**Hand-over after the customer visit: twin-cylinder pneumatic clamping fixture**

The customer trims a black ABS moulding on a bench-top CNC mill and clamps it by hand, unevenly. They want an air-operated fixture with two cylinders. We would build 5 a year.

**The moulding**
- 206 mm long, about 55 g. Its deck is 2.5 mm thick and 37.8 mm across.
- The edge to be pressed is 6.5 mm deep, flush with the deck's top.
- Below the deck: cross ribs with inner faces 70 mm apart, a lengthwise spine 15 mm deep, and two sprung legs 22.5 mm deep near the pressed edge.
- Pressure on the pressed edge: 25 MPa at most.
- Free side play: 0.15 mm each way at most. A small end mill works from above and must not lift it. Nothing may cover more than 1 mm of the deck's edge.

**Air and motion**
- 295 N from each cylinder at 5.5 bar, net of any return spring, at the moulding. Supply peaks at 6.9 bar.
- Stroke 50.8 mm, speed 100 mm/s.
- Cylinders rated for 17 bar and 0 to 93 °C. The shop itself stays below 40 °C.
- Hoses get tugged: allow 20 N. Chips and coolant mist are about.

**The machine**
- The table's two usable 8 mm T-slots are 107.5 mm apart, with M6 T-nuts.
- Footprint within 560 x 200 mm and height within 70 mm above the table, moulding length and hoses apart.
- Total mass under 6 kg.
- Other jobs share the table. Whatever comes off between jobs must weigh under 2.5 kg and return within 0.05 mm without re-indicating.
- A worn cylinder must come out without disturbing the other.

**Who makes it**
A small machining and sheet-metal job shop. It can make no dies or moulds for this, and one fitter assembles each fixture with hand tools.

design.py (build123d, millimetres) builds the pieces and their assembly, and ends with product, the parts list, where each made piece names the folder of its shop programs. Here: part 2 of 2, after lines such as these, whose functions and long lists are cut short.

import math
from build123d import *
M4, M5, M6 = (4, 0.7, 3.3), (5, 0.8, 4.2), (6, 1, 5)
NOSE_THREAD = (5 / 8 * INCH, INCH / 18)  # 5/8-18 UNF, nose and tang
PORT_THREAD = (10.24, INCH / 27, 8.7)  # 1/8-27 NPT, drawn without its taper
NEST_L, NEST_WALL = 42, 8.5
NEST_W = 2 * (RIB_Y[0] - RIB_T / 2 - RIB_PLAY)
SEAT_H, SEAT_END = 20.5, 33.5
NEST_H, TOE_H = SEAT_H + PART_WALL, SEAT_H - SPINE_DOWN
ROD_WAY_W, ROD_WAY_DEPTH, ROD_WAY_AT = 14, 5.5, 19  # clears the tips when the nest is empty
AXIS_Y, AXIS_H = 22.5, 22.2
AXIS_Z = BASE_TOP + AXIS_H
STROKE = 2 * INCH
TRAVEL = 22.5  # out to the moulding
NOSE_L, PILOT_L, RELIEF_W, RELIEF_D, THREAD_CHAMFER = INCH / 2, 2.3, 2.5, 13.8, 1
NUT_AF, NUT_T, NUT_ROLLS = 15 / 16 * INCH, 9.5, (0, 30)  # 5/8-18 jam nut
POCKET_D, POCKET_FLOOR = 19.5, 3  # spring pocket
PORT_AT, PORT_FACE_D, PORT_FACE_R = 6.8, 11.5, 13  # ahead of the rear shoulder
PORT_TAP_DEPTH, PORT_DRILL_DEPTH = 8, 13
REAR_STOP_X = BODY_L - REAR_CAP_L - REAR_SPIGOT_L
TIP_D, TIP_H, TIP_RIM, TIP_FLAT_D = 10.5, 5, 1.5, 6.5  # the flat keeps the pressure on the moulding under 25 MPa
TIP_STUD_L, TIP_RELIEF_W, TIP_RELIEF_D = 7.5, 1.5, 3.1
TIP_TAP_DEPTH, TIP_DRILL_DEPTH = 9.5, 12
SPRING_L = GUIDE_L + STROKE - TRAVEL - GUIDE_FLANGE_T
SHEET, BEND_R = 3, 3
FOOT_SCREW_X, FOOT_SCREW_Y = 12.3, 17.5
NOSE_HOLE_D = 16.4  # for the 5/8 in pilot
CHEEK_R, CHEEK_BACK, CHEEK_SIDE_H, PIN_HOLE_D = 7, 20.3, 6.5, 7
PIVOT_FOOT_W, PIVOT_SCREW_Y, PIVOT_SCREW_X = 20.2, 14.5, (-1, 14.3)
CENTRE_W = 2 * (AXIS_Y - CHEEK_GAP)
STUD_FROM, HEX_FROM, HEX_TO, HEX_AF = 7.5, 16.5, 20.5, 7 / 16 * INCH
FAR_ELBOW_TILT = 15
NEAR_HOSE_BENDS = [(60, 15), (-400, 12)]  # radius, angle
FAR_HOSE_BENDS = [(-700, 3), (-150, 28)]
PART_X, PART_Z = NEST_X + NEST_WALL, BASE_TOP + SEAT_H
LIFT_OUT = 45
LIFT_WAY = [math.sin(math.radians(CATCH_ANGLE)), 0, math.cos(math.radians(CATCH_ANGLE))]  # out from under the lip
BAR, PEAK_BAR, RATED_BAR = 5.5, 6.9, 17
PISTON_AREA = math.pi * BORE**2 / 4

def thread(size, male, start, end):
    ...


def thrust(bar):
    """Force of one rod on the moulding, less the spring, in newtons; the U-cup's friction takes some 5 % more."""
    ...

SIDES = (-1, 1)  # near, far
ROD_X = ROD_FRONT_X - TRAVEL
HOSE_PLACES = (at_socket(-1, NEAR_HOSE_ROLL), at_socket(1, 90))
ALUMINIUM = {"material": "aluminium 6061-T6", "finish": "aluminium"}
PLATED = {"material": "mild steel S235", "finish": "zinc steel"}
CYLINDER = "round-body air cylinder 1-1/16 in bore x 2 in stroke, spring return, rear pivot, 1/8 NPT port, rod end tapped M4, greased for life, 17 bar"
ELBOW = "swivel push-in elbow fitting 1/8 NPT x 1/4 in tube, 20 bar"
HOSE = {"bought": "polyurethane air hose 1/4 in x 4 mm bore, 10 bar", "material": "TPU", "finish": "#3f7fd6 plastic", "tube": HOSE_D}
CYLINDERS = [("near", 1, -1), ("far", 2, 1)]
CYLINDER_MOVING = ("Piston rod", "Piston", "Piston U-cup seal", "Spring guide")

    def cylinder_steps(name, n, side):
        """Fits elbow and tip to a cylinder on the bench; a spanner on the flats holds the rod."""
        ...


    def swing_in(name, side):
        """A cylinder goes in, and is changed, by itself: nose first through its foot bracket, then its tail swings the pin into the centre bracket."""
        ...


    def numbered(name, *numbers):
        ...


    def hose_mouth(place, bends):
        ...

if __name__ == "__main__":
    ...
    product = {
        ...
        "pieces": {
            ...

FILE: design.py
            "Strap": {"folder": "strap", "material": "aluminium 7075-T6", "finish": "aluminium"},
            "Foot bracket": {"folder": "foot_bracket", **PLATED},
            "Near pivot bracket": {"folder": "near_pivot_bracket", **PLATED},
            "Far pivot bracket": {"folder": "far_pivot_bracket", **PLATED},
            "Centre pivot bracket": {"folder": "centre_pivot_bracket", **PLATED},
            "Rod cover": {"folder": "rod_cover", **PLATED},
            "Rod tip": {"folder": "rod_tip", "material": "free-cutting steel 11SMnPb30", "finish": "blackened steel", "threads": [thread(M4, True, TIP_RELIEF_W, TIP_STUD_L)]},
            "Cylinder tube": {"bought": CYLINDER, "material": "stainless steel 304", "finish": "stainless steel", "grams": 55},
            "Front cap": {"bought": CYLINDER, **ALUMINIUM, "grams": 13, "threads": [thread(NOSE_THREAD, True, -NOSE_L, -PILOT_L - RELIEF_W)]},
            "Rear cap": {"bought": CYLINDER, **ALUMINIUM, "grams": 34, "threads": [
                {"male": False, "d": PORT_THREAD[0], "pitch": PORT_THREAD[1], "from": [0, -PORT_FACE_R, -PORT_AT], "to": [0, PORT_TAP_DEPTH - PORT_FACE_R, -PORT_AT]}]},
            "Piston": {"bought": CYLINDER, **ALUMINIUM, "grams": 12},
            "Piston rod": {"bought": CYLINDER, "material": "stainless steel 303", "finish": "stainless steel", "grams": 49, "threads": [thread(M4, False, 0, TIP_TAP_DEPTH)]},
            "Spring guide": {"bought": CYLINDER, "material": "acetal (POM)", "finish": "white plastic", "grams": 7},
            "Return spring": {"bought": CYLINDER, "material": "spring steel", "finish": "steel", "grams": 8},
            "Rod bushing": {"bought": CYLINDER, "material": "sintered bronze", "finish": "bronze", "grams": 2},
            "Piston U-cup seal": {"bought": CYLINDER, "material": "rubber NBR", "finish": "black rubber", "grams": 0.7},
            "Pivot pin": {"bought": CYLINDER, "material": "steel", "finish": "steel", "grams": 4},
            "Nose nut": {"bought": "hex jam nut 5/8-18 UNF, zinc plated, thread lock", "material": "steel", "finish": "zinc steel", "grams": 22, "threads": [thread(NOSE_THREAD, False, 0, NUT_T)]},
            "Elbow stud": {"bought": ELBOW, "material": "brass", "finish": "brass", "grams": 7, "threads": [thread(PORT_THREAD, True, HEX_FROM, STUD_FROM)]},
            "Elbow body": {"bought": ELBOW, "material": "PBT-GF30", "finish": "black plastic", "grams": 2.5},
            "Elbow collet": {"bought": ELBOW, "material": "acetal (POM)", "finish": "#d23a4e plastic", "grams": 0.6, "flexible": True},
            "Elbow O-ring": {"bought": ELBOW, "material": "rubber NBR", "finish": "black rubber", "grams": 0.05},
            "Swivel O-ring": {"bought": ELBOW, "material": "rubber NBR", "finish": "black rubber", "grams": 0.02},
            "Near hose": {**HOSE, "grams": 3},  # both hoses run on to the valve's tee, with slack for the table's travel; they are cut short here
            "Far hose": {**HOSE, "grams": 3},
            "Bracket screw": {"bought": "ISO7045 M5x10, thread lock", "finish": "zinc steel"},
            "Nest screw": {"bought": "ISO10642 M5x16, thread lock"},
            "Nest dowel": {"bought": "ISO2338 6x16"},
            "Base dowel": {"bought": "ISO2338 6x16"},
            "Diamond pin": {"bought": "diamond locating pin 6 x 16, hardened", "material": "steel", "finish": "steel", "grams": 3},
            "Nest hold-down screw": {"bought": "ISO7380 M6x30", "finish": "blackened steel"},
            "Base hold-down screw": {"bought": "ISO4762 M6x20"},
            "Strap screw": {"bought": "ISO7380 M6x30", "finish": "blackened steel"},
            "Heel screw": {"bought": "ISO7380 M6x20", "finish": "blackened steel"},
            "Strap washer": {"bought": "fender washer 1/4 x 1 in, zinc plated", "material": "steel", "finish": "zinc steel", "grams": 6},
            "Table bolt": {"bought": "ISO4762 M6x20", "hosted": True},
            "Workpiece": {"bought": "customer's ribbed moulding", "material": "ABS", "finish": "#1e1e20 plastic", "grams": 55, "prop": True},
        },
        "bodies": {
            "frame": ["Tooling plate-1"],
            **{f"{name} rod": [f"{part}-{n}" for part in (*CYLINDER_MOVING, "Rod tip")] for name, n, _ in CYLINDERS},
            "workpiece": ["Workpiece-1"],
        },
        # The elbows' studs are laid in PTFE tape, and the tips' studs in thread lock.
        "joins": [
            ["Base dowel-1", "Base plate-1", "press"], ["Diamond pin-1", "Base plate-1", "press"],
            *[join for name, n, _ in CYLINDERS for join in (
                [f"Cylinder tube-{n}", f"Front cap-{n}", "crimp"], [f"Cylinder tube-{n}", f"Rear cap-{n}", "crimp"],
                [f"Rod bushing-{n}", f"Front cap-{n}", "press"], [f"Pivot pin-{n}", f"Rear cap-{n}", "press"],
                [f"Nest dowel-{n}", "Base plate-1", "press"],
                [f"Elbow collet-{n}", f"Elbow body-{n}", "snap"], [f"{name.title()} hose-1", f"Elbow collet-{n}", "clamp"])],
        ],
        # The rods can also turn about themselves and the elbows swivel on their studs; neither does any work, so neither is a joint
        "joints": [
            *[{"name": f"{name} rod", "type": "slide", "on": "frame", "moves": f"{name} rod", "at": [0, side * AXIS_Y, AXIS_Z], "axis": [-1, 0, 0],
               "range": [-TRAVEL, STROKE - TRAVEL]} for name, _, side in CYLINDERS],
            {"name": "unload", "type": "slide", "on": "frame", "moves": "workpiece", "at": [PART_X, 0, PART_Z], "axis": LIFT_WAY, "range": [0, LIFT_OUT], "loose": True,
             "after": {"near rod": -TRAVEL, "far rod": -TRAVEL}},
        ],
        "stops": [stop for name, n, _ in CYLINDERS for stop in (
            {"joint": f"{name} rod", "at": -TRAVEL, "between": [f"Piston-{n}", f"Rear cap-{n}"]},
            {"joint": f"{name} rod", "at": STROKE - TRAVEL, "between": [f"Spring guide-{n}", f"Front cap-{n}"]})],
        "springs": [{"copy": f"Return spring-{n}", "from": ["frame", [POCKET_FLOOR, side * AXIS_Y, AXIS_Z]], "to": [f"{name} rod", [POCKET_FLOOR + SPRING_L, side * AXIS_Y, AXIS_Z]]}
                    for name, n, side in CYLINDERS],
        # Supply: shop air at 5.5 bar (6.9 at most), 0.2 normal litres a cycle and what the hoses hold.
        # Regulator, check valve, 3/2 valve, the throttle that sets the speed, and the tee belong to the mill's air supply
        # Near rod: near hose, elbow and rear port. Far rod: far hose, elbow and rear port. Venting the hoses lets the springs draw the rods back.
        # The gap at the tips is unguarded and can trap a finger, so the valve must stand out of its reach. Loss of air lets the moulding go.
        # The fixture has no wires, boards, sensors or brakes.
        "drives": [{"joint": f"{name} rod", "by": [f"Cylinder tube-{n}", f"Piston-{n}"], "rated": thrust(BAR), "peak": thrust(PEAK_BAR), "speed": 100, "brake": False} for name, n, _ in CYLINDERS],
        "tools": [{"on": f"Rod tip-{n}", "at": [ROD_X - TIP_H, side * AXIS_Y, AXIS_Z], "payload_kg": 0.06} for _, n, side in CYLINDERS],
        "order": [
            {"group": "fixture", "steps": [
                {"put": ["Base plate-1"]},
                {"put": ["Base dowel-1", "Diamond pin-1"], "from": [0, 0, -1], "travel": 15},
                {"put": numbered("Nest dowel", 1, 2), "from": [0, 0, 1], "travel": 15},
                {"put": ["Nest-1"], "from": [0, 0, 1], "travel": 15},
                {"put": numbered("Nest screw", 1, 2), "from": [0, 0, -1], "travel": 20}]},
            *cylinder_steps(*CYLINDERS[0]), *cylinder_steps(*CYLINDERS[1]),
            {"put": ["Tooling plate-1"]},
            {"put": numbered("Table bolt", *range(1, 7)), "from": [0, 0, 1], "travel": 30},
            {"put": ["@fixture"], "from": [0, 0, 1], "travel": 20},
            {"put": ["Nest hold-down screw-1", "Base hold-down screw-1"], "from": [0, 0, 1], "travel": 45},
            {"put": [*numbered("Foot bracket", 1, 2), "Centre pivot bracket-1"], "from": [0, 0, 1], "travel": 20},
            {"put": numbered("Bracket screw", 1, 2, 3, 4, 9), "from": [0, 0, 1], "travel": 45},
            *[swing_in(name, side) for name, _, side in CYLINDERS],
            {"put": numbered("Nose nut", 1, 2), "path": [[-54, 0, 0], [0, 0, 35]]},
            *[{"put": [f"{name.title()} pivot bracket-1"], "path": [[0, 4 * side, 0], [35, 0, 0]]} for name, _, side in CYLINDERS],
            {"put": numbered("Bracket screw", 5, 6, 7, 8), "from": [0, 0, 1], "travel": 45},
            {"put": ["Rod cover-1"], "from": [0, 0, 1], "travel": 45},
            {"put": numbered("Bracket screw", 10, 11), "from": [0, 0, 1], "travel": 45},
            {"put": numbered("Strap", 1, 2), "from": [0, 0, 1], "travel": 40},
            {"put": numbered("Heel screw", 1, 2), "from": [0, 0, 1], "travel": 25},
            {"put": numbered("Strap washer", 1, 2), "from": [0, 0, 1], "travel": 10},
            {"put": numbered("Strap screw", 1, 2), "from": [0, 0, 1], "travel": 35},
            {"put": ["Near hose-1"], "from": [1, 0, 0], "travel": 20},
            {"put": ["Far hose-1"], "from": [math.cos(math.radians(FAR_ELBOW_TILT)), 0, math.sin(math.radians(FAR_ELBOW_TILT))], "travel": 20},
            # The moulding is loaded while the rods are drawn back.
            {"put": ["Workpiece-1"], "from": LIFT_WAY, "travel": LIFT_OUT},
        ],
        "show": [
            {"move": {"near rod": -TRAVEL, "far rod": -TRAVEL}, "seconds": 1},
            {"move": {"unload": LIFT_OUT}, "seconds": 1},
            {"move": {"near rod": STROKE - TRAVEL, "far rod": STROKE - TRAVEL}, "seconds": 1},
            {"move": {"near rod": -TRAVEL, "far rod": -TRAVEL}, "seconds": 1},
            {"move": {"unload": 0}, "seconds": 1},
            {"move": {"near rod": 0, "far rod": 0}, "seconds": 1},
        ],
        "tolerances": {
            "Foot bracket": {"general": "ISO 2768-mK", "datums": [[FOOT_SCREW_X, 0, 0]], "features": [
                {"at": [0, 0, AXIS_H + NOSE_HOLE_D / 2 + SHEET], "place": 0.025}, {"at": [-SHEET / 2, 0, AXIS_H], "d": NOSE_HOLE_D, "size": "H10", "position": 0.1}]},
            **{f"{name} pivot bracket": {"general": "ISO 2768-mK", "datums": [[CHEEK_R, foot_y, 0]],
                                         "features": [{"at": [0, y, AXIS_H], "d": PIN_HOLE_D, "position": 0.5} for y in cheeks]}
               for name, foot_y, cheeks in (("Near", -PIVOT_SCREW_Y, [-SHEET / 2]), ("Far", PIVOT_SCREW_Y, [SHEET / 2]),
                                            ("Centre", 0, [side * (CENTRE_W - SHEET) / 2 for side in SIDES]))},
            "Nest": {"general": "ISO 2768-mK", "datums": [[NEST_WALL / 2, 0, 0]], "features": [
                {"at": [ROD_WAY_AT, 0, SEAT_H], "place": 0.03}, {"at": [NEST_L, 0, TOE_H], "place": 0.03},
                *[{"at": [ROD_WAY_AT, side * NEST_W / 2, SEAT_H / 2], "place": 0.03} for side in SIDES]]},
        },
        "stands": False,
        "mounted": ["Tooling plate-1"],
        "part_of": "CNC milling machine",
        "spec": {
            "grams": 4860,  # estimate: 1.96 kg for the fixture, 2.9 kg for the tooling plate
            "celsius": [0, 93],  # the cylinders' rating, like the 17 bar below; the hoses bear 60 C and 10 bar
            "work": [{"drive": f"{name} rod", "by": "fluid", "out": f"{name} rod", "travel": STROKE, "newtons": thrust(BAR), "rated": round(BAR / 10 * PISTON_AREA)} for name, _, _ in CYLINDERS],
            "loads": [{"on": "Nest-1", "newtons": 2 * thrust(BAR), "way": [-1, 0, 0], "at": [PART_X, AXIS_Y, AXIS_Z]},
                      *[{"on": f"Rear cap-{n}", "newtons": thrust(BAR), "way": [1, 0, 0], "at": [REAR_STOP_X, side * AXIS_Y, AXIS_Z]} for _, n, side in CYLINDERS],
                      *[{"in": f"Cylinder tube-{n}", "bar": RATED_BAR} for _, n, _ in CYLINDERS]],
            "flows": [{"of": "air", "bar": BAR, "in": hose_mouth(place, bends), "out": [REAR_STOP_X - 2, side * AXIS_Y, AXIS_Z], "bore": 3}
                      for side, place, bends in zip(SIDES, HOSE_PLACES, (NEAR_HOSE_BENDS, FAR_HOSE_BENDS))],
        },
    }
